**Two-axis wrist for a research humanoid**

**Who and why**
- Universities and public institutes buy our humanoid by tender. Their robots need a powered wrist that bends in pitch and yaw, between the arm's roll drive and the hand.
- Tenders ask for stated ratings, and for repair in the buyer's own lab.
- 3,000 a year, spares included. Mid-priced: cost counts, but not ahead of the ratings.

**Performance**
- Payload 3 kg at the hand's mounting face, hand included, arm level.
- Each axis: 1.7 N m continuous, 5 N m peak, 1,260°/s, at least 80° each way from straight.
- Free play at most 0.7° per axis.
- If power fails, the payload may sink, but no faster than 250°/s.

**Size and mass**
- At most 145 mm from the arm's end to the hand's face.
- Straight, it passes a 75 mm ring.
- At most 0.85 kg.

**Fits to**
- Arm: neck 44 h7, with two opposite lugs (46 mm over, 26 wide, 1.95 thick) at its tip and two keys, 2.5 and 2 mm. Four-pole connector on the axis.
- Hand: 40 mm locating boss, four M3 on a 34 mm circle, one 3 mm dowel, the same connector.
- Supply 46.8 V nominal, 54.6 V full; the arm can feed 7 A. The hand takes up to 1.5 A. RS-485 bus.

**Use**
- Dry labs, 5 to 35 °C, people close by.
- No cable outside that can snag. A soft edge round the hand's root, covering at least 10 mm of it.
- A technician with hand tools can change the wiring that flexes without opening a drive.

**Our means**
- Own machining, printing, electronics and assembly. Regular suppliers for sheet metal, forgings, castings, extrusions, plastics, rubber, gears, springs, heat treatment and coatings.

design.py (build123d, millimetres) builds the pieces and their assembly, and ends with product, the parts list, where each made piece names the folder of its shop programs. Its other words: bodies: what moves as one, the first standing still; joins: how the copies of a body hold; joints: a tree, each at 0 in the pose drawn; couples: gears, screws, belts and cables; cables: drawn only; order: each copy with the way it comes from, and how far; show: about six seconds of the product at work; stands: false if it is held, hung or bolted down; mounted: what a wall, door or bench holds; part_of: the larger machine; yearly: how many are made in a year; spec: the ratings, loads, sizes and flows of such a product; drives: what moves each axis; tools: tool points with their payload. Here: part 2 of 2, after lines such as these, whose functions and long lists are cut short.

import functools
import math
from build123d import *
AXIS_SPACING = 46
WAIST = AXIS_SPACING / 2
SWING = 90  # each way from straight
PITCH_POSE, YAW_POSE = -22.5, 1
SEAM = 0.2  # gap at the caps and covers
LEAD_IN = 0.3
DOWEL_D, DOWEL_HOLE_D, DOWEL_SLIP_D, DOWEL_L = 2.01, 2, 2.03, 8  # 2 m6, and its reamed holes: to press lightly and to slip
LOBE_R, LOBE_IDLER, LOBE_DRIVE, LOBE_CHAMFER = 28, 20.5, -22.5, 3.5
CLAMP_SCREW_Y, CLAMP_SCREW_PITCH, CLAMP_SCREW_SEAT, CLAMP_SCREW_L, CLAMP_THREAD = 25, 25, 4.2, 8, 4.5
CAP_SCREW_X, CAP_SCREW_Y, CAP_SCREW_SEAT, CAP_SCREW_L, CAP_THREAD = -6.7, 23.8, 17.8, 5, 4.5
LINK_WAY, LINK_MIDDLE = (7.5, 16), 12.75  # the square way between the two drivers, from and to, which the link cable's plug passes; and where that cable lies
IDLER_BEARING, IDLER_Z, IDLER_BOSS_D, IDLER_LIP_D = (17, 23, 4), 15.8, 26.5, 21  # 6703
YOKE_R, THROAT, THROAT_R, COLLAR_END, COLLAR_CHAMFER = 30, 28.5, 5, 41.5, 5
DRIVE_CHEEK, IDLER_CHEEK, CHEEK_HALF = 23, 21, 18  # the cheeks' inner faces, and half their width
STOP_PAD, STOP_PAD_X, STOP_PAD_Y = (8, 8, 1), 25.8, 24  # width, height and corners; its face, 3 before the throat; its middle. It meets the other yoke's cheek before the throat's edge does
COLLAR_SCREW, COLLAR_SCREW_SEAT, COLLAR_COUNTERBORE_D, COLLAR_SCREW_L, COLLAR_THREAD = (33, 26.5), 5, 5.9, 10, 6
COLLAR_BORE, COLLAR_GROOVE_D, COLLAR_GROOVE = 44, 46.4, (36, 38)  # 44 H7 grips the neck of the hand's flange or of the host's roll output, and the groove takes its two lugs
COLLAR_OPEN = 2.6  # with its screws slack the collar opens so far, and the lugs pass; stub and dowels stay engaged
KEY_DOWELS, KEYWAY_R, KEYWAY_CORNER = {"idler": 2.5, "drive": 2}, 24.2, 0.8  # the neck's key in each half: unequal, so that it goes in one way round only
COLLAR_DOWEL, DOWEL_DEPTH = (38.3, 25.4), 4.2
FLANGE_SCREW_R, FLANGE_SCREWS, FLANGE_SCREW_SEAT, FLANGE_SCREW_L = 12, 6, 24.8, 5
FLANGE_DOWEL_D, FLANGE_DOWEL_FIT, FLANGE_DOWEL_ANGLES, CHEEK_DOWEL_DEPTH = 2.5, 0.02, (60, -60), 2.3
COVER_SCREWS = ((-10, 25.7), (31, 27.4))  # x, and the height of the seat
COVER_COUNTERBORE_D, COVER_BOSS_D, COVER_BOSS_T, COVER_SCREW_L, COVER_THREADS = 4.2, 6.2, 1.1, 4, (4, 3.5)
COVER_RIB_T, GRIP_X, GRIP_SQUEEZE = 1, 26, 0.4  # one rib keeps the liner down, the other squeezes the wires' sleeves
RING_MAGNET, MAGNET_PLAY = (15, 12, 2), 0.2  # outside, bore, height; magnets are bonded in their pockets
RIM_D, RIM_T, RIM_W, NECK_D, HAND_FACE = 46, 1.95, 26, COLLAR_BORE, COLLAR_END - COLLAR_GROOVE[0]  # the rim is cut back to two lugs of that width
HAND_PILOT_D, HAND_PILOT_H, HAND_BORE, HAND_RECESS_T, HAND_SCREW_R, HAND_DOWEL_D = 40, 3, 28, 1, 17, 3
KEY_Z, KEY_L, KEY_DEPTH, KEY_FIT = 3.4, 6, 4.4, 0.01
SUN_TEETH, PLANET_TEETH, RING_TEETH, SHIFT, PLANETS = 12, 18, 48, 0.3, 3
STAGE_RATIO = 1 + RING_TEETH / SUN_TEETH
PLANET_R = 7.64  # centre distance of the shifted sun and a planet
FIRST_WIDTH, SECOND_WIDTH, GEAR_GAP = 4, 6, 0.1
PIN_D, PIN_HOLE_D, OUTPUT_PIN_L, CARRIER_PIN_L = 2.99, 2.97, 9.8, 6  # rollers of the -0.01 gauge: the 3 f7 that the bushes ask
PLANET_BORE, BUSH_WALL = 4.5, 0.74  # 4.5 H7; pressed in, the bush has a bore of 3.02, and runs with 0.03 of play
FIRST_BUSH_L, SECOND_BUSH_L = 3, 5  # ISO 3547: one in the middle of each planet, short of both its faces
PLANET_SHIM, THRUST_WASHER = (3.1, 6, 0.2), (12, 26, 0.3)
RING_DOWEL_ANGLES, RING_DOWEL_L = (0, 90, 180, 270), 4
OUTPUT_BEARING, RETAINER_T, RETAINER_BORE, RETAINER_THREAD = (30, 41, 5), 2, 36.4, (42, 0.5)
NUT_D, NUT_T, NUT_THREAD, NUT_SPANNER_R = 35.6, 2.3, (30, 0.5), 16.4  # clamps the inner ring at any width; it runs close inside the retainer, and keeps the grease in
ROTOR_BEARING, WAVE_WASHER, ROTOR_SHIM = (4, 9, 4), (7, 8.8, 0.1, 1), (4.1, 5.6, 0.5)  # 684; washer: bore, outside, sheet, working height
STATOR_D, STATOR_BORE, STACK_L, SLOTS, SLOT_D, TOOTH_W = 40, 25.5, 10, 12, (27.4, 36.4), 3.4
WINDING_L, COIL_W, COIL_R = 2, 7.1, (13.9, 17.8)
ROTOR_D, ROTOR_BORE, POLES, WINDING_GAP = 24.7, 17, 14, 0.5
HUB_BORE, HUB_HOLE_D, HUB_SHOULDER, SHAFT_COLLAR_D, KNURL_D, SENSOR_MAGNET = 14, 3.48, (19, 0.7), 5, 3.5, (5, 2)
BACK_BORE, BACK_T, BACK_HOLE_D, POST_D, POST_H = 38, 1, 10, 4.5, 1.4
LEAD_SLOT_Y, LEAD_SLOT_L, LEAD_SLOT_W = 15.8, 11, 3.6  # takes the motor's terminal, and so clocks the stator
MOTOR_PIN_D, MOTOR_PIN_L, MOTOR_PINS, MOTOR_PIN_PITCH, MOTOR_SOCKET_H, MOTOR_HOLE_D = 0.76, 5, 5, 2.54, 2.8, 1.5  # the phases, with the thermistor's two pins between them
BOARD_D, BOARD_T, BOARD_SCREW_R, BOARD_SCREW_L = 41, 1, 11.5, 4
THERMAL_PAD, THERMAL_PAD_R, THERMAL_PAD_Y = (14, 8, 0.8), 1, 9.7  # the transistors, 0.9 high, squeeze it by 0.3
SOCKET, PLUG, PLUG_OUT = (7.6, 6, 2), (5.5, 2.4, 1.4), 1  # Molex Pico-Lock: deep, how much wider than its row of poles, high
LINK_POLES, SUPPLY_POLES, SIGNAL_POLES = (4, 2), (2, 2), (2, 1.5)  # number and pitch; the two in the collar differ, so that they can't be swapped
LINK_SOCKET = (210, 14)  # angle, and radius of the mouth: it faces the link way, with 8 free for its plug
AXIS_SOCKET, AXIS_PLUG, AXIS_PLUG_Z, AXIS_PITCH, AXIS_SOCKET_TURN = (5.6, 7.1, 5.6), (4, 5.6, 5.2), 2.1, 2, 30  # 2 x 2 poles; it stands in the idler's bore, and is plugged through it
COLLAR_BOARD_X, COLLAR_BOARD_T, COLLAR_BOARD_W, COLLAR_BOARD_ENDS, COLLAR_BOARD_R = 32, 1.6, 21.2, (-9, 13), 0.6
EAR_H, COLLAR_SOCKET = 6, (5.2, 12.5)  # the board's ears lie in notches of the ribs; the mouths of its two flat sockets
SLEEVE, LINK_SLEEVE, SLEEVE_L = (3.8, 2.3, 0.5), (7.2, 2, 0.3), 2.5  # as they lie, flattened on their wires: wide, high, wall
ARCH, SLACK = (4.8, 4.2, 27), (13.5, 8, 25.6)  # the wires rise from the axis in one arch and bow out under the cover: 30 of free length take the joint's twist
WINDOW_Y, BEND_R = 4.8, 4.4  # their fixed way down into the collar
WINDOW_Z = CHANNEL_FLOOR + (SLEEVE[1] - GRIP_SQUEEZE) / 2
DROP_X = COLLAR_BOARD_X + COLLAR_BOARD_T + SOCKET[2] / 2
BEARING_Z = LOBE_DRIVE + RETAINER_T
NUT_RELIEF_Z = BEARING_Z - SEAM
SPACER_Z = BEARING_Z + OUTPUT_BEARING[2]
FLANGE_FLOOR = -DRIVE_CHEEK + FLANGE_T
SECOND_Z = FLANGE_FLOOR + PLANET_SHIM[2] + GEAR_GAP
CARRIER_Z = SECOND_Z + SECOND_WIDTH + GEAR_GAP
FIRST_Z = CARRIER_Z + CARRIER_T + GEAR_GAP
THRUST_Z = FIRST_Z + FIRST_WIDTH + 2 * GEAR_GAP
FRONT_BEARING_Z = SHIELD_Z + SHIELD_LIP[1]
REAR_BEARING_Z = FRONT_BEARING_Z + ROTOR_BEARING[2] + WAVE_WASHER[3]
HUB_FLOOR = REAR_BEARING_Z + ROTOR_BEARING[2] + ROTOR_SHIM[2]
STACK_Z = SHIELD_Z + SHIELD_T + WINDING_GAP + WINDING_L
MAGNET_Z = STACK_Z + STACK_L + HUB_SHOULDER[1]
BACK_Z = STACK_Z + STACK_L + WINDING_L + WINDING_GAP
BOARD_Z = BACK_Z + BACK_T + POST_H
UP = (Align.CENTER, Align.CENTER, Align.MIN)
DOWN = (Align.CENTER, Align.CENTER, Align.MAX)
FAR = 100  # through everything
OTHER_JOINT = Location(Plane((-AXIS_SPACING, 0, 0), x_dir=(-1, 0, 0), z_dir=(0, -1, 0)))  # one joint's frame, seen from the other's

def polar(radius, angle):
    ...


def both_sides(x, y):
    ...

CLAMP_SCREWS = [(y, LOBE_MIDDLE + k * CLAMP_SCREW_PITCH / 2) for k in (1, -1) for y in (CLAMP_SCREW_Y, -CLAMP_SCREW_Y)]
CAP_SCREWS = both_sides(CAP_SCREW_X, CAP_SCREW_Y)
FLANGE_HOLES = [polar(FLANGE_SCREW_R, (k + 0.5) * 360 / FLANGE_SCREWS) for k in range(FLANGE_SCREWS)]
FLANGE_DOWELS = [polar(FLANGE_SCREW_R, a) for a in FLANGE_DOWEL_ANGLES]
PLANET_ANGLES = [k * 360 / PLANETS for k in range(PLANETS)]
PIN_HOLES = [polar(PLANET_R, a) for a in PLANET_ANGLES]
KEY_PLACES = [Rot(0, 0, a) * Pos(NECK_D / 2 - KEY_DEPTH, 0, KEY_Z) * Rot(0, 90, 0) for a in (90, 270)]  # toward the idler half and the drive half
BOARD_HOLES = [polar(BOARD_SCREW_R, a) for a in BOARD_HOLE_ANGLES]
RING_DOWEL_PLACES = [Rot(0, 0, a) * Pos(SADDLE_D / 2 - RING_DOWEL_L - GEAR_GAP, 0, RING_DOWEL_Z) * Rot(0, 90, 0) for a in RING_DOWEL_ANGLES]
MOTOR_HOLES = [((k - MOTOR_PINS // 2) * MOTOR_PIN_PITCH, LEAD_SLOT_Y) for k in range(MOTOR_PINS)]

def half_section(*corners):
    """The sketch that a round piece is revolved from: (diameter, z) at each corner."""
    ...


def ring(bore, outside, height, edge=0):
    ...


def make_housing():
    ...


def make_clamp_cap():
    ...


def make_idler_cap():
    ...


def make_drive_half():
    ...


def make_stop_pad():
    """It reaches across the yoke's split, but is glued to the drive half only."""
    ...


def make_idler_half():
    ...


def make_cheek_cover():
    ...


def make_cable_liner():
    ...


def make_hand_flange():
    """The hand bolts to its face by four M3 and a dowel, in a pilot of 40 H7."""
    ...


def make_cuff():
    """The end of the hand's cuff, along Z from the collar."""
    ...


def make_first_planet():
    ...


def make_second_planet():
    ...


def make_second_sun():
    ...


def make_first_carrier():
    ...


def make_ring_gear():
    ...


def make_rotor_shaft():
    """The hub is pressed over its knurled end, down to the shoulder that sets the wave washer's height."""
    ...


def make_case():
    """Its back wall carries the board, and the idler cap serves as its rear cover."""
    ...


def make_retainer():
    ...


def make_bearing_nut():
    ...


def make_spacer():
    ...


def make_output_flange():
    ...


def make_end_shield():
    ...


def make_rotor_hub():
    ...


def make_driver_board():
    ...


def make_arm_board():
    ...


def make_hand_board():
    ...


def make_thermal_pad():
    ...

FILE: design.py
# Bought pieces

def make_stator():
    with BuildPart() as stack:
        with BuildSketch():
            Circle(STATOR_D / 2)
            Circle(STATOR_BORE / 2, mode=Mode.SUBTRACT)
            with BuildSketch(mode=Mode.SUBTRACT):  # slots
                Circle(SLOT_D[1] / 2)
                Circle(SLOT_D[0] / 2, mode=Mode.SUBTRACT)
                with PolarLocations(STATOR_D / 2, SLOTS, 180 / SLOTS):
                    Rectangle(STATOR_D / 2, TOOTH_W, mode=Mode.SUBTRACT)
                with PolarLocations(STATOR_BORE / 2, SLOTS):
                    Rectangle(3, 1.2)
        extrude(amount=STACK_L)
    return stack.part


def make_windings():
    with BuildPart() as coil:
        with BuildSketch(Plane.YZ.offset(COIL_R[0])):
            with Locations((0, STACK_L / 2)):
                RectangleRounded(COIL_W, STACK_L + 2 * WINDING_L, 1.8)
                Rectangle(TOOTH_W, STACK_L, mode=Mode.SUBTRACT)
        extrude(amount=COIL_R[1] - COIL_R[0])
    with BuildPart() as coils:
        with PolarLocations(0, SLOTS, 180 / SLOTS):
            add(coil.part)
    return coils.part


def make_motor_terminal():
    """Potted with the winding."""
    height = WINDING_GAP + BACK_T
    with BuildPart() as terminal:
        with BuildSketch():
            with Locations((0, LEAD_SLOT_Y)):
                SlotCenterToCenter(LEAD_SLOT_L, LEAD_SLOT_W - SEAM)
        extrude(amount=height)
        chamfer(terminal.edges().group_by(Axis.Z)[-1], 0.5)
        with Locations((0, 0, height)), Locations(*MOTOR_HOLES):
            Cylinder(MOTOR_PIN_D / 2, MOTOR_PIN_L, align=UP)
    return terminal.part


def make_motor_socket():
    """Its sleeves are soldered in the board, and the motor's pins come up through them."""
    with BuildPart() as socket:
        with Locations((0, LEAD_SLOT_Y)):
            Box(MOTOR_PINS * MOTOR_PIN_PITCH, MOTOR_PIN_PITCH, MOTOR_SOCKET_H, align=UP)
        with Locations(*MOTOR_HOLES):
            Cylinder(MOTOR_HOLE_D / 2 - 0.03, BOARD_T, align=DOWN)
            Cylinder(MOTOR_PIN_D / 2, FAR, mode=Mode.SUBTRACT)
            with Locations((0, 0, -BOARD_T)):
                Cone(MOTOR_PIN_D / 2 + LEAD_IN, MOTOR_PIN_D / 2, LEAD_IN, align=UP, mode=Mode.SUBTRACT)
    return socket.part


def make_rotor():
    with BuildPart() as rotor:
        add(ring(ROTOR_BORE, ROTOR_D, STACK_L))
        with PolarLocations(ROTOR_D / 2, POLES):
            Box(4, 0.5, FAR, mode=Mode.SUBTRACT)  # between the magnets
    return rotor.part


def roller_bearing_ring(outer):
    """The rollers are drawn as one ridge on the inner ring, which runs in the outer ring's V."""
    bore, outside, width = OUTPUT_BEARING
    pitch, side, edge = (bore + outside) / 2, outside if outer else bore, -0.4 if outer else 0.4
    land, ridge = pitch + (0.5 if outer else -0.5), pitch + (3.3 if outer else 2.8)
    with BuildPart() as part:
        revolve(half_section((side + edge, 0), (land, 0), (land, width / 2 - 1.4), (ridge, width / 2), (land, width / 2 + 1.4), (land, width), (side + edge, width), (side, width - 0.2), (side, 0.2)), Axis.Z)
    return part.part


def ball_bearing_ring(size, outer):
    """Balls and seals are drawn as part of the outer ring."""
    bore, outside, width = size
    split_d = bore + (outside - bore) * 0.32
    return ring(split_d + 0.4, outside, width, 0.15) if outer else ring(bore, split_d, width, 0.15)


def make_wave_washer():
    bore, outside, sheet, high = WAVE_WASHER
    wave = (high - sheet) / 2
    rims = [Edge.make_spline([(*polar(d / 2, a), wave + wave * math.cos(math.radians(3 * a))) for a in range(0, 360, 10)], periodic=True) for d in (bore, outside)]
    with BuildPart() as washer:
        extrude(Face.make_surface_from_curves(*rims), sheet, dir=(0, 0, 1))
    return washer.part


def screw(d, length, head_d, head_h, key, button=False):
    with BuildPart() as part:
        Cylinder(d / 2, length, align=DOWN)
        chamfer(part.edges().sort_by(Axis.Z)[0], 0.12 * d)
        Cylinder(head_d / 2, head_h, align=UP)
        if button:
            chamfer(part.edges().sort_by(Axis.Z)[-1], 0.75 * head_h)
        else:
            fillet(part.edges().sort_by(Axis.Z)[-1], 0.1 * d)
        with BuildSketch(Plane.XY.offset(head_h)):
            RegularPolygon(key / 2, 6, major_radius=False)
        extrude(amount=-0.55 * head_h, mode=Mode.SUBTRACT)
    return part.part


def flat_plug(poles, pitch):
    deep, wide, high = PLUG[0], PLUG[1] + (poles - 1) * pitch, PLUG[2]
    with BuildPart() as plug:
        with Locations((PLUG_OUT, 0, SOCKET[2] / 2)):
            Box(deep, wide, high, align=(Align.MAX, Align.CENTER, Align.CENTER))
            with Locations((0, wide / 2, 0)):
                Box(deep, 1, high / 2, align=(Align.MAX, Align.CENTER, Align.MIN))  # key
    return plug.part


def flat_socket(poles, pitch):
    """Its mouth is at the origin and faces +X."""
    with BuildPart() as socket:
        Box(SOCKET[0], SOCKET[1] + (poles - 1) * pitch, SOCKET[2], align=(Align.MAX, Align.CENTER, Align.MIN))
        add(flat_plug(poles, pitch), mode=Mode.SUBTRACT)
    return socket.part


def make_axis_plug():
    with BuildPart() as plug:
        with Locations((0, 0, AXIS_PLUG_Z)):
            Box(*AXIS_PLUG, align=UP)
        chamfer(plug.edges().filter_by(Axis.Z).group_by(Axis.X)[0], 0.6)  # key
    return plug.part


def make_axis_socket():
    with BuildPart() as socket:
        Box(*AXIS_SOCKET, align=UP)
        add(make_axis_plug(), mode=Mode.SUBTRACT)
        chamfer(socket.faces().sort_by(Axis.Z)[-1].inner_wires()[0].edges(), LEAD_IN)
    return socket.part


def sleeve_section(plane, wide, high, wall):
    with BuildSketch(plane) as section:
        SlotOverall(wide, high)
        SlotOverall(wide - 2 * wall, high - 2 * wall, mode=Mode.SUBTRACT)
    return section.sketch


def make_window_sleeve():
    start = (GRIP_X - SLEEVE_L, WINDOW_Z)
    with BuildPart() as sleeve:
        with BuildLine(Plane.XZ) as path:
            FilletPolyline(start, (DROP_X, WINDOW_Z), (DROP_X, WINDOW_Z - BEND_R - SLEEVE_L), radius=BEND_R)
        sweep(sleeve_section(Plane.YZ.offset(start[0]).shift_origin((start[0], 0, WINDOW_Z)), *SLEEVE), path.line)
    return sleeve.part


def make_link_sleeve():
    with BuildPart() as sleeve:
        extrude(sleeve_section(Plane.XY, *LINK_SLEEVE), SLEEVE_L / 2, both=True)
    return sleeve.part


# Where everything stands

YAW_FRAME = Pos(AXIS_SPACING, 0, YOKE_R)
JOINTS = (("pitch", YAW_FRAME * OTHER_JOINT, PITCH_POSE, "forearm"), ("yaw", YAW_FRAME, YAW_POSE, "hand"))  # name, frame, angle, the yoke's body
FLIP = Rot(180, 0, 0)
PLANET_SPIN = -RING_TEETH / PLANET_TEETH  # on its carrier, for each degree of that carrier


def at(z=0, places=((0, 0),), turns=0, then=Location()):
    """The places of a piece in both joints; turns is how many times as fast as the yoke it goes round."""
    return [frame * Rot(0, 0, turns * angle) * Pos(x, y, z) * then for _, frame, angle, _ in JOINTS for x, y in places]


def planet_places(z, turns):
    return [frame * Rot(0, 0, turns * angle + a) * Pos(PLANET_R, 0, z) * Rot(0, 0, PLANET_SPIN * (turns * angle + a) + 180 / PLANET_TEETH)
            for _, frame, angle, _ in JOINTS for a in PLANET_ANGLES]


BOARD_TOP = BOARD_Z + BOARD_T
AXIS_PLACE = Rot(0, 0, AXIS_SOCKET_TURN) * Pos(0, 0, BOARD_TOP)
LINK_PLACE = Rot(0, 0, LINK_SOCKET[0]) * Pos(LINK_SOCKET[1], 0, BOARD_TOP)
COLLAR_BOARD_PLACE = Plane.YZ.offset(COLLAR_BOARD_X).location
CONNECTOR_PLACE = COLLAR_BOARD_PLACE * Pos(0, 0, COLLAR_BOARD_T)
SIGNAL_PLACE, SUPPLY_PLACE = (CONNECTOR_PLACE * Pos(side * COLLAR_SOCKET[0], COLLAR_SOCKET[1], 0) * Rot(0, 0, 90) for side in (1, -1))
LINK_CROSSING = YAW_FRAME * Plane((-WAIST, -LINK_MIDDLE, LINK_MIDDLE), x_dir=(0, -1, 1), z_dir=(2.4, 1, 1)).location  # the link cable runs along its Z
YOKE, CARRIER, ROTOR = 1, STAGE_RATIO, STAGE_RATIO ** 2
HAND_FRAME = at(turns=YOKE)[1] * Plane.YZ.offset(COLLAR_GROOVE[0]).location

if __name__ == "__main__":
    clamp_cap, idler_cap, drive_half, idler_half, cover, liner = make_clamp_cap(), make_idler_cap(), make_drive_half(), make_idler_half(), make_cheek_cover(), make_cable_liner()
    case, retainer, spacer, flange, shield, hub, shaft = make_case(), make_retainer(), make_spacer(), make_output_flange(), make_end_shield(), make_rotor_hub(), make_rotor_shaft()
    ring_gear, carrier, sun, first_planet, second_planet = make_ring_gear(), make_first_carrier(), make_second_sun(), make_first_planet(), make_second_planet()
    stator, windings, terminal, rotor, board, pad = make_stator(), make_windings(), make_motor_terminal(), make_rotor(), make_driver_board(), make_thermal_pad()
    (socket, plug), (supply_socket, supply_plug), (signal_socket, signal_plug) = ((flat_socket(*poles), flat_plug(*poles)) for poles in (LINK_POLES, SUPPLY_POLES, SIGNAL_POLES))
    axis_socket, axis_plug, motor_socket = make_axis_socket(), make_axis_plug(), make_motor_socket()
    output_outer, output_inner = roller_bearing_ring(True), roller_bearing_ring(False)
    idler_outer, idler_inner = ball_bearing_ring(IDLER_BEARING, True), ball_bearing_ring(IDLER_BEARING, False)
    rotor_outer, rotor_inner = ball_bearing_ring(ROTOR_BEARING, True), ball_bearing_ring(ROTOR_BEARING, False)
    wave_washer, sleeve, nut, stop_pad = make_wave_washer(), make_window_sleeve(), make_bearing_nut(), make_stop_pad()
    first_bush, second_bush = (ring(PLANET_BORE - 2 * BUSH_WALL, PLANET_BORE, length, 0.15) for length in (FIRST_BUSH_L, SECOND_BUSH_L))
    planet_shim, rotor_shim, thrust_washer = ring(*PLANET_SHIM), ring(*ROTOR_SHIM), ring(*THRUST_WASHER)
    rotor_magnet, output_magnet = ring(0, *SENSOR_MAGNET, 0.15), ring(RING_MAGNET[1], RING_MAGNET[0], RING_MAGNET[2], 0.15)
    output_pin, carrier_pin = ring(0, PIN_D, OUTPUT_PIN_L, 0.3), ring(0, PIN_D, CARRIER_PIN_L, 0.2)
    collar_dowel, flange_dowel, ring_dowel = ring(0, DOWEL_D, DOWEL_L, 0.2), ring(0, FLANGE_DOWEL_D, 6, 0.25), ring(0, DOWEL_D, RING_DOWEL_L, 0.2)
    clamp_screw, cap_screw = screw(2.5, CLAMP_SCREW_L, 4.5, 2.5, 2), screw(2.5, CAP_SCREW_L, 4.5, 2.5, 2)
    flange_screw, collar_screw = screw(2.5, FLANGE_SCREW_L, 4.7, 1.4, 1.5, True), screw(3, COLLAR_SCREW_L, 5.5, 3, 2.5)
    cover_screw, board_screw = screw(2, COVER_SCREW_L, 3.8, 2, 1.5), screw(2, BOARD_SCREW_L, 4, 1.6, 1.3)
    assembly = Compound(children=[
        YAW_FRAME * make_housing(),  # Housing-1
        *[p * clamp_cap for p in at()],  # Clamp cap
        *[p * Plane.YZ.location * Pos(y, z, CLAMP_SCREW_SEAT) * clamp_screw for p in at() for y, z in CLAMP_SCREWS],  # Clamp screw
        *[p * idler_cap for p in at()],  # Idler cap
        *[p * cap_screw for p in at(CAP_SCREW_SEAT, CAP_SCREWS)],  # Cap screw
        *[p * idler_outer for p in at(IDLER_Z)],  # Idler bearing outer ring
        *[p * idler_inner for p in at(IDLER_Z)],  # Idler bearing inner ring
        *[p * drive_half for p in at(turns=YOKE, then=FLIP)],  # Yoke drive half
        *[p * idler_half for p in at(turns=YOKE)],  # Yoke idler half
        *[p * stop_pad for p in at(0, both_sides(0, STOP_PAD_Y), YOKE)],  # Stop pad
        *[p * flange_screw for p in at(-FLANGE_SCREW_SEAT, FLANGE_HOLES, YOKE, FLIP)],  # Flange screw
        *[p * collar_screw for p in at(-COLLAR_SCREW_SEAT, both_sides(*COLLAR_SCREW), YOKE, FLIP)],  # Collar screw
        *[p * collar_dowel for p in at(-DOWEL_L / 2, both_sides(*COLLAR_DOWEL), YOKE)],  # Collar dowel
        *[p * cover for p in at(turns=YOKE)],  # Cheek cover
        *[p * Pos(x, 0, seat) * cover_screw for p in at(turns=YOKE) for x, seat in COVER_SCREWS],  # Cover screw
        *[p * liner for p in at(turns=YOKE)],  # Cable liner
        *[p * output_magnet for p in at(IDLER_Z, turns=YOKE)],  # Output magnet
        at(turns=YOKE)[0] * COLLAR_BOARD_PLACE * make_arm_board(),  # Arm board-1
        at(turns=YOKE)[1] * COLLAR_BOARD_PLACE * make_hand_board(),  # Hand board-1
        *[p * CONNECTOR_PLACE * axis_socket for p in at(turns=YOKE)],  # Collar connector
        *[p * SUPPLY_PLACE * supply_socket for p in at(turns=YOKE)],  # Supply socket
        *[p * SUPPLY_PLACE * supply_plug for p in at(turns=YOKE)],  # Supply plug
        *[p * SIGNAL_PLACE * signal_socket for p in at(turns=YOKE)],  # Signal socket
        *[p * SIGNAL_PLACE * signal_plug for p in at(turns=YOKE)],  # Signal plug
        HAND_FRAME * make_hand_flange(),  # Hand flange-1
        HAND_FRAME * KEY_PLACES[0] * ring(0, KEY_DOWELS["idler"], KEY_L, 0.25),  # Key dowel-1
        HAND_FRAME * KEY_PLACES[1] * ring(0, KEY_DOWELS["drive"], KEY_L, 0.2),  # Small key dowel-1
        HAND_FRAME * Pos(0, 0, HAND_FACE) * Rot(0, 0, -90) * make_cuff(),  # Cuff-1
        *[p * case for p in at()],  # Actuator case
        *[p * retainer for p in at(LOBE_DRIVE)],  # Bearing retainer
        *[p * output_outer for p in at(BEARING_Z)],  # Output bearing outer ring
        *[p * output_inner for p in at(BEARING_Z, turns=YOKE)],  # Output bearing inner ring
        *[p * flange for p in at(turns=YOKE)],  # Output flange
        *[p * nut for p in at(BEARING_Z - NUT_T, turns=YOKE)],  # Bearing nut
        *[p * flange_dowel for p in at(-DRIVE_CHEEK - CHEEK_DOWEL_DEPTH + SEAM, FLANGE_DOWELS, YOKE)],  # Flange dowel
        *[p * output_pin for p in at(SEAM - DRIVE_CHEEK, PIN_HOLES, YOKE)],  # Output pin
        *[p * planet_shim for p in at(FLANGE_FLOOR, PIN_HOLES, YOKE)],  # Planet shim
        *[p * second_planet for p in planet_places(SECOND_Z, YOKE)],  # Second planet
        *[p * second_bush for p in planet_places(SECOND_Z + (SECOND_WIDTH - SECOND_BUSH_L) / 2, YOKE)],  # Second bush
        *[p * spacer for p in at(SPACER_Z)],  # Bearing spacer
        *[p * ring_gear for p in at()],  # Ring gear
        *[p * place * ring_dowel for p in at() for place in RING_DOWEL_PLACES],  # Ring dowel
        *[p * sun for p in at(SECOND_Z, turns=CARRIER)],  # Second sun
        *[p * carrier for p in at(CARRIER_Z, turns=CARRIER)],  # First carrier
        *[p * carrier_pin for p in at(CARRIER_Z, PIN_HOLES, CARRIER)],  # Carrier pin
        *[p * first_planet for p in planet_places(FIRST_Z, CARRIER)],  # First planet
        *[p * first_bush for p in planet_places(FIRST_Z + (FIRST_WIDTH - FIRST_BUSH_L) / 2, CARRIER)],  # First bush
        *[p * thrust_washer for p in at(THRUST_Z)],  # Thrust washer
        *[p * shield for p in at()],  # End shield
        *[p * Pos(0, 0, z) * rotor_outer for p in at() for z in (FRONT_BEARING_Z, REAR_BEARING_Z)],  # Rotor bearing outer ring
        *[p * Pos(0, 0, z) * rotor_inner for p in at() for z in (FRONT_BEARING_Z, REAR_BEARING_Z)],  # Rotor bearing inner ring
        *[p * wave_washer for p in at(FRONT_BEARING_Z + ROTOR_BEARING[2])],  # Wave washer
        *[p * rotor_shim for p in at(HUB_FLOOR - ROTOR_SHIM[2])],  # Rotor shim
        *[p * shaft for p in at(turns=ROTOR)],  # Rotor shaft
        *[p * hub for p in at(turns=ROTOR)],  # Rotor hub
        *[p * rotor for p in at(STACK_Z, turns=ROTOR)],  # Motor rotor
        *[p * rotor_magnet for p in at(MAGNET_Z)],  # Rotor magnet
        *[p * stator for p in at(STACK_Z)],  # Motor stator
        *[p * windings for p in at(STACK_Z)],  # Motor windings
        *[p * terminal for p in at(BACK_Z - WINDING_GAP)],  # Motor terminal
        *[p * pad for p in at(BACK_Z + BACK_T, [(0, THERMAL_PAD_Y)])],  # Thermal pad
        *[p * board for p in at(BOARD_Z)],  # Driver board
        *[p * board_screw for p in at(BOARD_TOP, BOARD_HOLES)],  # Board screw
        *[p * motor_socket for p in at(BOARD_TOP)],  # Motor socket
        *[p * AXIS_PLACE * axis_socket for p in at()],  # Axis socket
        *[p * AXIS_PLACE * axis_plug for p in at()],  # Axis plug
        *[p * LINK_PLACE * socket for p in at()],  # Bus socket
        *[p * LINK_PLACE * plug for p in at()],  # Bus plug
        *[p * sleeve for p in at(0, both_sides(0, WINDOW_Y), YOKE)],  # Window sleeve
        LINK_CROSSING * make_link_sleeve(),  # Link sleeve-1
    ])


# The product

MOTOR = "frameless torque motor 40 x 10, bore 17, 48 V, 0.1 N m, 0.28 N m at 5 A peak, with thermistor 10k and pin terminal"  # 36 V of back-EMF at 5250 rpm
WRAPPED_BUSH = "mild steel strip with sintered bronze and PTFE lining", "tin-plated steel"
ROLLER_BEARING = "crossed roller bearing 30 x 41 x 5, 2.1 kN"
BUS_CONNECTOR, SUPPLY_CONNECTOR, SIGNAL_CONNECTOR = (f"Molex Pico-Lock {pitch:.1f} mm connector, {poles} poles, keyed and latching, {amps} A"
                                                     for (poles, pitch), amps in ((LINK_POLES, 6.5), (SUPPLY_POLES, 6.5), (SIGNAL_POLES, 3)))
AXIS_CONNECTOR = "Harwin Datamate 2 mm connector, 2 x 2 poles with T-contacts, upright, keyed and latching, 8.5 A"
CASTING, GEAR_STEEL, SILVER = "aluminium A380", "case-hardening steel 16MnCr5", "#c9cbd6 paint"


def made(folder, material, finish, **more):
    return {"folder": folder, "material": material, "finish": finish, **more}


def bought(name, material, finish, grams, **more):
    return {"bought": name, "material": material, "finish": finish, "grams": grams, **more}


def thread(size, male, start, end):
    return [{"male": male, "d": size[0], "pitch": size[1], "from": [0, 0, start], "to": [0, 0, end]}]


pieces = {
    "Housing": made("housing", CASTING, SILVER),
    "Clamp cap": made("clamp_cap", CASTING, SILVER),
    "Idler cap": made("idler_cap", CASTING, SILVER),
    "Yoke drive half": made("drive_half", CASTING, SILVER),
    "Yoke idler half": made("idler_half", CASTING, SILVER),
    "Stop pad": made("stop_pad", "rubber EPDM", "black rubber"),
    "Cheek cover": made("cheek_cover", "PC-ABS", SILVER),
    "Cable liner": made("cable_liner", "acetal (POM)", "white plastic"),
    "Hand flange": made("hand_flange", "aluminium 6061-T6", "black anodised aluminium"),
    "Cuff": made("cuff", "rubber EPDM", "black rubber"),
    "Actuator case": made("case", "aluminium 6061-T6", "black anodised aluminium", threads=thread(RETAINER_THREAD, False, LOBE_DRIVE, BEARING_Z)),
    "Bearing retainer": made("retainer", "aluminium 6061-T6", "black anodised aluminium", threads=thread(RETAINER_THREAD, True, 0, RETAINER_T)),
    "Bearing nut": made("bearing_nut", "aluminium 6061-T6", "black anodised aluminium", threads=thread(NUT_THREAD, False, 0, NUT_T)),
    "Bearing spacer": made("spacer", "aluminium 6061-T6", "aluminium"),
    "Output flange": made("output_flange", "aluminium 7075-T6", "aluminium", threads=thread(NUT_THREAD, True, -DRIVE_CHEEK, NUT_RELIEF_Z)),
    "End shield": made("end_shield", "aluminium 6061-T6", "aluminium"),
    "Rotor hub": made("rotor_hub", "aluminium 7075-T6", "aluminium"),
    "Rotor shaft": made("rotor_shaft", GEAR_STEEL, "ground steel"),
    "Second sun": made("second_sun", GEAR_STEEL, "steel"),
    "First planet": made("first_planet", GEAR_STEEL, "steel"),
    "Second planet": made("second_planet", GEAR_STEEL, "steel"),
    "First carrier": made("first_carrier", "alloy steel 42CrMo4", "steel"),
    "Ring gear": made("ring_gear", "alloy steel 42CrMo4", "steel"),
    "Driver board": made("driver_board", "FR4", "green"),
    "Arm board": made("arm_board", "FR4", "green"),
    "Hand board": made("hand_board", "FR4", "green"),
    "Thermal pad": made("thermal_pad", "silicone", "grey rubber"),
    "Motor stator": bought(MOTOR, "laminated silicon steel", "steel", 35),
    "Motor windings": bought(MOTOR, "copper, potted", "copper", 19),
    "Motor rotor": bought(MOTOR, "steel ring with neodymium magnets", "nickel", 18),
    "Motor terminal": bought(MOTOR, "PBT, gilt brass", "black plastic", 0.2),
    "Output bearing outer ring": bought(ROLLER_BEARING, "bearing steel", "ground steel", 11),
    "Output bearing inner ring": bought(ROLLER_BEARING, "bearing steel", "ground steel", 9),
    "Idler bearing outer ring": bought("ball bearing 6703-2RS, 17 x 23 x 4", "bearing steel", "ground steel", 2.4),
    "Idler bearing inner ring": bought("ball bearing 6703-2RS, 17 x 23 x 4", "bearing steel", "ground steel", 1.5),
    "Rotor bearing outer ring": {"bought": "BEARING 684"},
    "Rotor bearing inner ring": {"bought": "BEARING 684"},
    "Wave washer": bought("wave spring washer for bearing 684, 8.8 x 7 x 0.1, 1.5 high when free, 6 N at 1", "spring steel", "bright steel", 0.02, flexible=True),
    "Rotor shim": bought("shim ring 4 x 5.6 x 0.5, steel", "steel", "steel", 0.05),
    "Planet shim": bought("shim ring 3 x 6 x 0.2, hardened steel, DIN 988", "hardened steel", "steel", 0.03),
    "Thrust washer": bought("thrust washer 12 x 26 x 0.3, hardened steel", "hardened steel", "steel", 1),
    "Output pin": bought("needle roller 3 x 9.8, gauge -0.01, bearing steel, DIN 5402", "hardened steel, 60 HRC", "ground steel", 0.55),
    "Carrier pin": bought("cylindrical roller 3 x 6, gauge -0.01, bearing steel, DIN 5402", "hardened steel, 60 HRC", "ground steel", 0.33),
    "First bush": bought(f"wrapped composite bush 3 x 4.5 x {FIRST_BUSH_L}", *WRAPPED_BUSH, 0.2),
    "Second bush": bought(f"wrapped composite bush 3 x 4.5 x {SECOND_BUSH_L}", *WRAPPED_BUSH, 0.3),
    "Rotor magnet": bought("encoder disc magnet 5 x 2, magnetised across, neodymium N35SH, 150 C", "neodymium", "nickel", 0.3),
    "Output magnet": bought("encoder ring magnet 15 x 12 x 2, four poles on its face, sine-magnetised, bonded neodymium, 0.65 T, 150 C", "bonded neodymium", "black paint", 0.8),
    "Bus socket": bought(BUS_CONNECTOR, "nylon, tinned brass", "black plastic", 0.3),
    "Bus plug": bought(BUS_CONNECTOR, "nylon, tinned brass", "white plastic", 0.2),
    "Supply socket": bought(SUPPLY_CONNECTOR, "nylon, tinned brass", "black plastic", 0.2),
    "Supply plug": bought(SUPPLY_CONNECTOR, "nylon, tinned brass", "white plastic", 0.1),
    "Signal socket": bought(SIGNAL_CONNECTOR, "nylon, tinned brass", "black plastic", 0.2),
    "Signal plug": bought(SIGNAL_CONNECTOR, "nylon, tinned brass", "white plastic", 0.1),
    "Axis socket": bought(AXIS_CONNECTOR, "nylon, gilt bronze", "black plastic", 0.4),
    "Axis plug": bought(AXIS_CONNECTOR, "nylon, gilt bronze", "black plastic", 0.3),
    "Collar connector": bought(AXIS_CONNECTOR, "nylon, gilt bronze", "black plastic", 0.4),
    "Motor socket": bought("pass-through socket strip, 5 poles at 2.54 mm, for pins of 0.76, 4.5 A", "nylon, gilt bronze", "black plastic", 0.3),
    "Window sleeve": bought("silicone cable sleeve, 2.3 bore x 0.5, 16 long", "silicone", "black rubber", 0.08),
    "Link sleeve": bought("silicone cable sleeve, 4.5 bore x 0.3, 2.5 long", "silicone", "black rubber", 0.02),
    # Screws, retainers and bearing nuts go in with medium threadlocker. Clamp screws take 0.35 N m, retainers 20 and bearing nuts 10.
    # Threadlocker would crack the cheek covers: their screws have a nylon patch, and take 0.05 N m.
    "Clamp screw": {"bought": f"ISO4762 M2.5x{CLAMP_SCREW_L}", "finish": "stainless steel"},
    "Cap screw": {"bought": f"ISO4762 M2.5x{CAP_SCREW_L}", "finish": "stainless steel"},
    "Flange screw": {"bought": f"ISO7380 M2.5x{FLANGE_SCREW_L}", "finish": "stainless steel"},
    "Collar screw": {"bought": f"ISO4762 M3x{COLLAR_SCREW_L}", "finish": "stainless steel"},
    "Cover screw": {"bought": f"ISO4762 M2x{COVER_SCREW_L}", "finish": "stainless steel"},
    "Board screw": {"bought": f"ISO7045 M2x{BOARD_SCREW_L}"},
    "Collar dowel": {"bought": f"ISO2338 2x{DOWEL_L}"},
    "Key dowel": {"bought": f"ISO2338 {KEY_DOWELS['idler']}x{KEY_L}"},
    "Small key dowel": {"bought": f"ISO2338 {KEY_DOWELS['drive']}x{KEY_L}"},
    "Flange dowel": {"bought": "ISO2338 2.5x6"},
    "Ring dowel": {"bought": f"ISO2338 2x{RING_DOWEL_L}"},
}
EACH_JOINT = {"Clamp screw": 4, "Cap screw": 2, "Flange screw": FLANGE_SCREWS, "Collar screw": 2, "Collar dowel": 2, "Cover screw": 2, "Flange dowel": 2, "Ring dowel": len(RING_DOWEL_ANGLES), "Board screw": 3,
              "Output pin": PLANETS, "Planet shim": PLANETS, "Second planet": PLANETS, "Carrier pin": PLANETS, "First planet": PLANETS, "First bush": PLANETS, "Second bush": PLANETS,
              "Rotor bearing outer ring": 2, "Rotor bearing inner ring": 2, "Window sleeve": 2, "Stop pad": 2}


def copies(j, *names):
    """The copies of these pieces in joint j."""
    return [f"{name}-{j * EACH_JOINT.get(name, 1) + k + 1}" for name in names for k in range(EACH_JOINT.get(name, 1))]


def point(frame, *xyz):
    return [round(v, 3) for v in (frame * Pos(*xyz)).position]


def way(frame, *xyz):
    return [round(v, 4) for v in ((frame * Pos(*xyz)).position - frame.position).normalized()]

# Electrics
# Supply rail: 46.8 V (54.6 V full) from the host's 13-cell battery; the host's contactor and stop button cut it.
#   Each driver draws 1 A at its rating and limits itself to 2.2 A, and the hand may take 1.5 A: 3.5 A for long, 5.9 A at most.
# Fuses: 6.3 A time-lag on the arm board, ahead of every wire in the wrist; 2 A on the hand board, which a fault in the hand blows first.
# Bus: supply, return (22 AWG) and an RS-485 pair (26 AWG), all flex-life wire of 0.05 strands. One harness runs from the arm board through the pitch idler to the pitch driver,
#   the link cable on to the yaw driver, and a second harness through the yaw idler to the hand board. Each is bought with its plugs on; a harness is changed under its cheek cover.
# On each driver: 6.8 V, 150 mA from a 140 V step-down converter for the gates of the three 100 V half bridges; 3.3 V from a regulator for the rest. The rail is clamped at 94 V.
# Each motor: three phases, 4.2 A at the joint's peak torque, and a thermistor to an analogue input, on five pins that plug into its driver.
# Encoders: a sensor under the board reads the rotor's magnet. Four Hall sensors on top read the idler stub's four-pole ring, 50 mT, in two opposite pairs,
#   in which the field of the rotor's magnet cancels; the ring has none on the axis. The two angles together give the joint's at power-up.
# There is no brake. Unless the controller holds it open, a switch on each driver shorts the winding, so that without power the payload sinks at under 200 degrees a second.
WIRES = (  # diameter, colour, its side of the cheek, and its place in the pair
    (1.2, "yellow plastic", 1, 1), (1.2, "white plastic", 1, -1), (1.3, "black plastic", -1, 1), (1.3, "red plastic", -1, -1))
WIRE_PITCH = 1.4

bodies, joins, joints, couples, drives, cables = {"forearm": [], "housing": []}, [], [], [], [], []
groups, seating, linking, closing = [], [], [], []  # the stages of the order
for j, (name, frame, angle, yoke_body) in enumerate(JOINTS):
    def all_of(*names):
        return copies(j, *names)

    def one(piece, k=0):
        return all_of(piece)[k]

    def hinge(body, on, place, members):
        bodies[body] = members
        joints.append({"name": body, "type": "hinge", "on": on, "moves": body, "at": point(place, 0, 0, 0), "axis": up})

    def put(members, towards, travel):
        return {"put": members, "from": towards, "travel": travel}

    yoke = frame * Rot(0, 0, angle)
    up, down, out, along = way(frame, 0, 0, 1), way(frame, 0, 0, -1), way(frame, 1, 0, 0), way(yoke, 1, 0, 0)
    collar_board_copy = "Arm board-1" if name == "pitch" else "Hand board-1"
    bodies[yoke_body] = [collar_board_copy, *all_of(
        "Yoke drive half", "Yoke idler half", "Flange screw", "Collar screw", "Collar dowel", "Cheek cover", "Cover screw", "Cable liner", "Output magnet", "Collar connector", "Supply socket", "Supply plug",
        "Signal socket", "Signal plug", "Window sleeve", "Stop pad", "Idler bearing inner ring", "Output bearing inner ring", "Output flange", "Bearing nut", "Flange dowel", "Output pin", "Planet shim")]
    bodies["housing"] += all_of("Clamp cap", "Clamp screw", "Idler cap", "Cap screw", "Idler bearing outer ring", "Actuator case", "Bearing retainer", "Output bearing outer ring", "Bearing spacer",
                                "Ring gear", "Ring dowel", "Thrust washer", "End shield", "Rotor bearing outer ring", "Wave washer", "Motor stator", "Motor windings", "Motor terminal", "Thermal pad",
                                "Driver board", "Board screw", "Motor socket", "Axis socket", "Axis plug", "Bus socket", "Bus plug")
    on, moves, axis = ("forearm", "housing", down) if name == "pitch" else ("housing", "hand", up)
    # The range is the controller's; without power the yoke sinks on until a pad in its throat meets the other yoke's cheek, at about 92 degrees.
    joints.append({"name": name, "type": "hinge", "on": on, "moves": moves, "at": point(frame, 0, 0, 0), "axis": axis, "range": [-SWING - angle, SWING - angle]})
    hinge(f"{name} carrier", "housing", frame, all_of("Second sun", "First carrier", "Carrier pin"))
    hinge(f"{name} rotor", "housing", frame, all_of("Rotor shaft", "Rotor hub", "Motor rotor", "Rotor magnet", "Rotor shim", "Rotor bearing inner ring"))
    for stage, z, turns, on, drive, sun_joint, sun_copy in (("second", SECOND_Z, YOKE, yoke_body, name, f"{name} carrier", one("Second sun")),
                                                            ("first", FIRST_Z, CARRIER, f"{name} carrier", f"{name} carrier", f"{name} rotor", one("Rotor shaft"))):
        wheels = all_of(f"{stage.title()} planet")
        for k, (wheel, bush) in enumerate(zip(wheels, all_of(f"{stage.title()} bush"))):
            joins.append([bush, wheel, "press"])
            groups.append({"group": wheel, "steps": [{"put": [wheel]}, put([bush], down, 8)]})
            hinge(f"{name} {stage} planet {k + 1}", on, planet_places(z, turns)[j * PLANETS + k], [wheel, bush])
            couples.append({"follows": f"{name} {stage} planet {k + 1}", "drive": drive, "ratio": PLANET_SPIN, "between": [wheel, one("Ring gear")], "planet": True})
        # The sun drives its planets; the train is listed backward, from the joint to the rotor
        couples.append({"follows": sun_joint, "drive": f"{name} {stage} planet 1", "ratio": STAGE_RATIO / PLANET_SPIN, "between": [sun_copy, wheels[0]], "planet": True})
    drives.append({"joint": name, "by": all_of("Motor stator", "Motor rotor"), "rated": 1.7, "peak": 5, "speed": 1260, "brake": False})  # 0.08 and 0.235 N m at the rotor, through 25:1 at 85%

    joins += [[one(a), one(b), how] for a, b, how in (
        ("Motor stator", "Actuator case", "glue"), ("End shield", "Actuator case", "glue"), ("Ring gear", "Actuator case", "glue"), ("Output bearing outer ring", "Actuator case", "glue"),
        ("Clamp cap", "Actuator case", "clamp"), ("Motor socket", "Driver board", "solder"), ("Axis socket", "Driver board", "solder"), ("Bus socket", "Driver board", "solder"),
        ("Thermal pad", "Actuator case", "glue"),  # it sticks by its own tack
        ("Motor rotor", "Rotor hub", "glue"), ("Rotor magnet", "Rotor hub", "glue"), ("Rotor hub", "Rotor shaft", "press"), ("Rotor bearing outer ring", "End shield", "glue"),
        ("Second sun", "First carrier", "press"), ("Output bearing inner ring", "Output flange", "press"), ("Idler bearing outer ring", "Idler cap", "glue"),
        ("Output magnet", "Yoke idler half", "glue"))]
    joins += [[a, one(b), how] for many, b, how in (
        ("Output pin", "Output flange", "press"), ("Flange dowel", "Output flange", "press"), ("Carrier pin", "First carrier", "press"), ("Ring dowel", "Actuator case", "press"),
        ("Collar dowel", "Yoke drive half", "press"), ("Stop pad", "Yoke drive half", "glue")) for a in all_of(many)]
    collar_sockets = all_of("Collar connector", "Supply socket", "Signal socket")
    joins += [[a, collar_board_copy, "solder"] for a in collar_sockets]

    for d, colour, side, place in WIRES:
        beside = place * WIRE_PITCH / 2
        window, (end, pitch) = side * WINDOW_Y + beside, (SIGNAL_PLACE, SIGNAL_POLES[1]) if side > 0 else (SUPPLY_PLACE, SUPPLY_POLES[1])
        cables.append({"d": d, "finish": colour, "through": [
            ["housing", point(frame * AXIS_PLACE, -side * place * AXIS_PITCH / 2, side * AXIS_PITCH / 2, AXIS_PLUG_Z + AXIS_PLUG[2]), up],
            [yoke_body, point(yoke, ARCH[0] - side * beside, side * ARCH[1] + beside, ARCH[2]), way(yoke, ARCH[0], side * ARCH[1], 0)],
            [yoke_body, point(yoke, SLACK[0], side * SLACK[1] + beside, SLACK[2]), along],
            [yoke_body, point(yoke, GRIP_X - SLEEVE_L, window, WINDOW_Z), along],
            [yoke_body, point(yoke, DROP_X - BEND_R, window, WINDOW_Z), along],
            [yoke_body, point(yoke, DROP_X, window, WINDOW_Z - BEND_R), down],
            [yoke_body, point(yoke * end, PLUG_OUT, -place * pitch / 2, SOCKET[2] / 2), down]]})

    front, rear = zip(all_of("Rotor bearing outer ring"), all_of("Rotor bearing inner ring"))
    groups += [
        {"group": f"{name} magnets", "steps": [{"put": all_of("Rotor hub")}, put(all_of("Motor rotor"), down, 12), put(all_of("Rotor magnet"), up, 5)]},
        {"group": f"{name} rotor", "steps": [{"put": all_of("End shield")}, put(list(front), up, 12), put(all_of("Wave washer"), up, 8), put(list(rear), up, 6), put(all_of("Rotor shaft"), down, 25),
                                             put(all_of("Rotor shim"), up, 6), put([f"@{name} magnets"], up, 14)]},
        {"group": f"{name} stator", "steps": [{"put": all_of("Motor stator", "Motor windings", "Motor terminal")}]},
        {"group": f"{name} motor", "steps": [{"put": all_of("Actuator case")}, put([f"@{name} stator"], down, 42), put([f"@{name} rotor"], down, 36),
                                             *[put([dowel], way(frame * place, 0, 0, 1), 6) for dowel, place in zip(all_of("Ring dowel"), RING_DOWEL_PLACES)]]},
        {"group": f"{name} carrier", "steps": [{"put": all_of("First carrier")}, put(all_of("Second sun"), down, 5), put(all_of("Carrier pin"), up, 5)]},
        {"group": f"{name} board", "steps": [{"put": all_of("Driver board")}, put(all_of("Motor socket", "Axis socket", "Bus socket"), up, 4)]},
        {"group": f"{name} actuator", "steps": [  # the train is built and greased in the open, on the flange's upright pins; then the motor comes down over it
            {"put": all_of("Output flange")}, put(all_of("Output pin"), up, 12), put(all_of("Flange dowel"), down, 6), put(all_of("Output bearing outer ring", "Output bearing inner ring"), down, 12),
            put(all_of("Bearing nut"), down, 6), put(all_of("Planet shim"), up, 10), *[put(["@" + p], up, 10) for p in all_of("Second planet")], put(all_of("Bearing spacer"), up, 6),
            put(all_of("Ring gear"), up, 10), put([f"@{name} carrier"], up, 16), *[put(["@" + p], up, 8) for p in all_of("First planet")], put(all_of("Thrust washer"), up, 5),
            put([f"@{name} motor"], up, 20), put(all_of("Bearing retainer"), down, 6), put(all_of("Thermal pad"), up, 8), put([f"@{name} board"], up, 8), put(all_of("Board screw"), up, 8)]},
        {"group": f"{name} idler cap", "steps": [{"put": all_of("Idler cap")}, put(all_of("Idler bearing outer ring", "Idler bearing inner ring"), down, 7)]},
        {"group": f"{name} collar board", "steps": [{"put": [collar_board_copy]}, put(collar_sockets, along, 4)]},
        {"group": f"{name} drive half", "steps": [{"put": all_of("Yoke drive half")}, put(all_of("Stop pad"), way(yoke, -1, 0, 0), 8), put(all_of("Collar dowel"), up, 6), put([f"@{name} collar board"], up, 12)]},
        {"group": f"{name} idler half", "steps": [{"put": all_of("Yoke idler half")}, put(all_of("Output magnet"), down, 5), put(all_of("Cable liner"), up, 16)]}]
    seating += [put([f"@{name} actuator"], out, 30), put(all_of("Clamp cap"), out, 30), put(all_of("Clamp screw"), out, 25)]
    linking.append(put(all_of("Bus plug"), way(frame * LINK_PLACE, 1, 0, 0), 5))
    closing += [
        put([f"@{name} idler cap"], up, 10), put(all_of("Cap screw"), up, 10), put([f"@{name} drive half"], down, 35), put(all_of("Flange screw"), down, 12), put([f"@{name} idler half"], up, 35),
        # The finished harness goes in from the open channel: its square plug down the idler's bore, its flat plugs through the windows
        put(all_of("Axis plug"), up, 14), put(all_of("Supply plug", "Signal plug"), up, 5), {"put": all_of("Window sleeve"), "in_place": "threaded"},
        # The hand's flange slides into the opened collar, as the host's roll output does into the forearm's
        *([{"put": ["@hand flange"], "path": [[0, 0, COLLAR_OPEN / 2], [round(20 * v, 3) for v in along]],
            "aside": {copy: [0, 0, COLLAR_OPEN] for copy in all_of("Yoke idler half", "Output magnet", "Cable liner", "Window sleeve")}}] if name == "yaw" else []),
        put(all_of("Collar screw"), down, 28), put(all_of("Cheek cover"), up, 8), put(all_of("Cover screw"), up, 10)]

keys = ["Key dowel-1", "Small key dowel-1"]
groups.append({"group": "hand flange", "steps": [{"put": ["Hand flange-1"]}, *[put([key], way(HAND_FRAME * place, 0, 0, 1), 8) for key, place in zip(keys, KEY_PLACES)]]})
# The link cable is threaded through the empty housing; its ends are plugged from above once both actuators are seated, before the idler caps go on
order = [*groups, {"put": ["Housing-1"]}, {"put": ["Link sleeve-1"], "in_place": "threaded"}, *seating, *linking, *closing, put(["Cuff-1"], way(HAND_FRAME, 0, 0, 1), 10)]
joins += [["Cuff-1", "Hand flange-1", "snap"], *[[key, "Hand flange-1", "press"] for key in keys]]
bodies["housing"] += ["Housing-1", "Link sleeve-1"]
bodies["hand"] += ["Hand flange-1", *keys, "Cuff-1"]
pitch_end, yaw_end = (frame * LINK_PLACE for _, frame, _, _ in JOINTS)
for k, (d, colour, *_) in enumerate(WIRES):
    pin, height = (k - 1.5) * LINK_POLES[1], SOCKET[2] / 2
    cables.append({"d": d, "finish": colour, "through": [
        *[["housing", point(pitch_end, x, pin, height), way(pitch_end, 1, 0, 0)] for x in (PLUG_OUT, PLUG_OUT + 3)],
        ["housing", point(LINK_CROSSING, 0.8 * pin, 0, 0), way(LINK_CROSSING, 0, 0, 1)],
        *[["housing", point(yaw_end, x, pin, height), way(yaw_end, -1, 0, 0)] for x in (PLUG_OUT + 3, PLUG_OUT)]]})

product = {
    "name": "Two-axis robot wrist, pitch and yaw",
    "yearly": 3000,
    "part_of": "humanoid robot arm",
    "stands": False,
    "mounted": ["Yoke drive half-1", "Yoke idler half-1"],  # their collar is closed round the host's roll output
    "pieces": pieces,
    "bodies": bodies,
    "joins": joins,
    "joints": joints,
    "couples": couples,
    "drives": drives,
    "tools": [{"on": "Hand flange-1", "at": point(HAND_FRAME, 0, 0, HAND_FACE), "payload_kg": 3}],
    "cables": cables,
    "order": order,
    "show": [{"move": {"pitch": 85}, "seconds": 1.2}, {"move": {"pitch": -45}, "seconds": 1.4}, {"move": {"pitch": -PITCH_POSE, "yaw": 70}, "seconds": 1.2},
             {"move": {"yaw": -70}, "seconds": 1.4}, {"move": {"pitch": 0, "yaw": 0}, "seconds": 1}],
    "spec": {"grams": 650 + 17,  # and the hand's flange and cuff
             "volts": 46.8, "mates": [["Hand flange-1", f"PCD {2 * HAND_SCREW_R}"]], "loads": [{"joint": "pitch", "newton_metres": 5}, {"joint": "yaw", "newton_metres": 5}]},
}
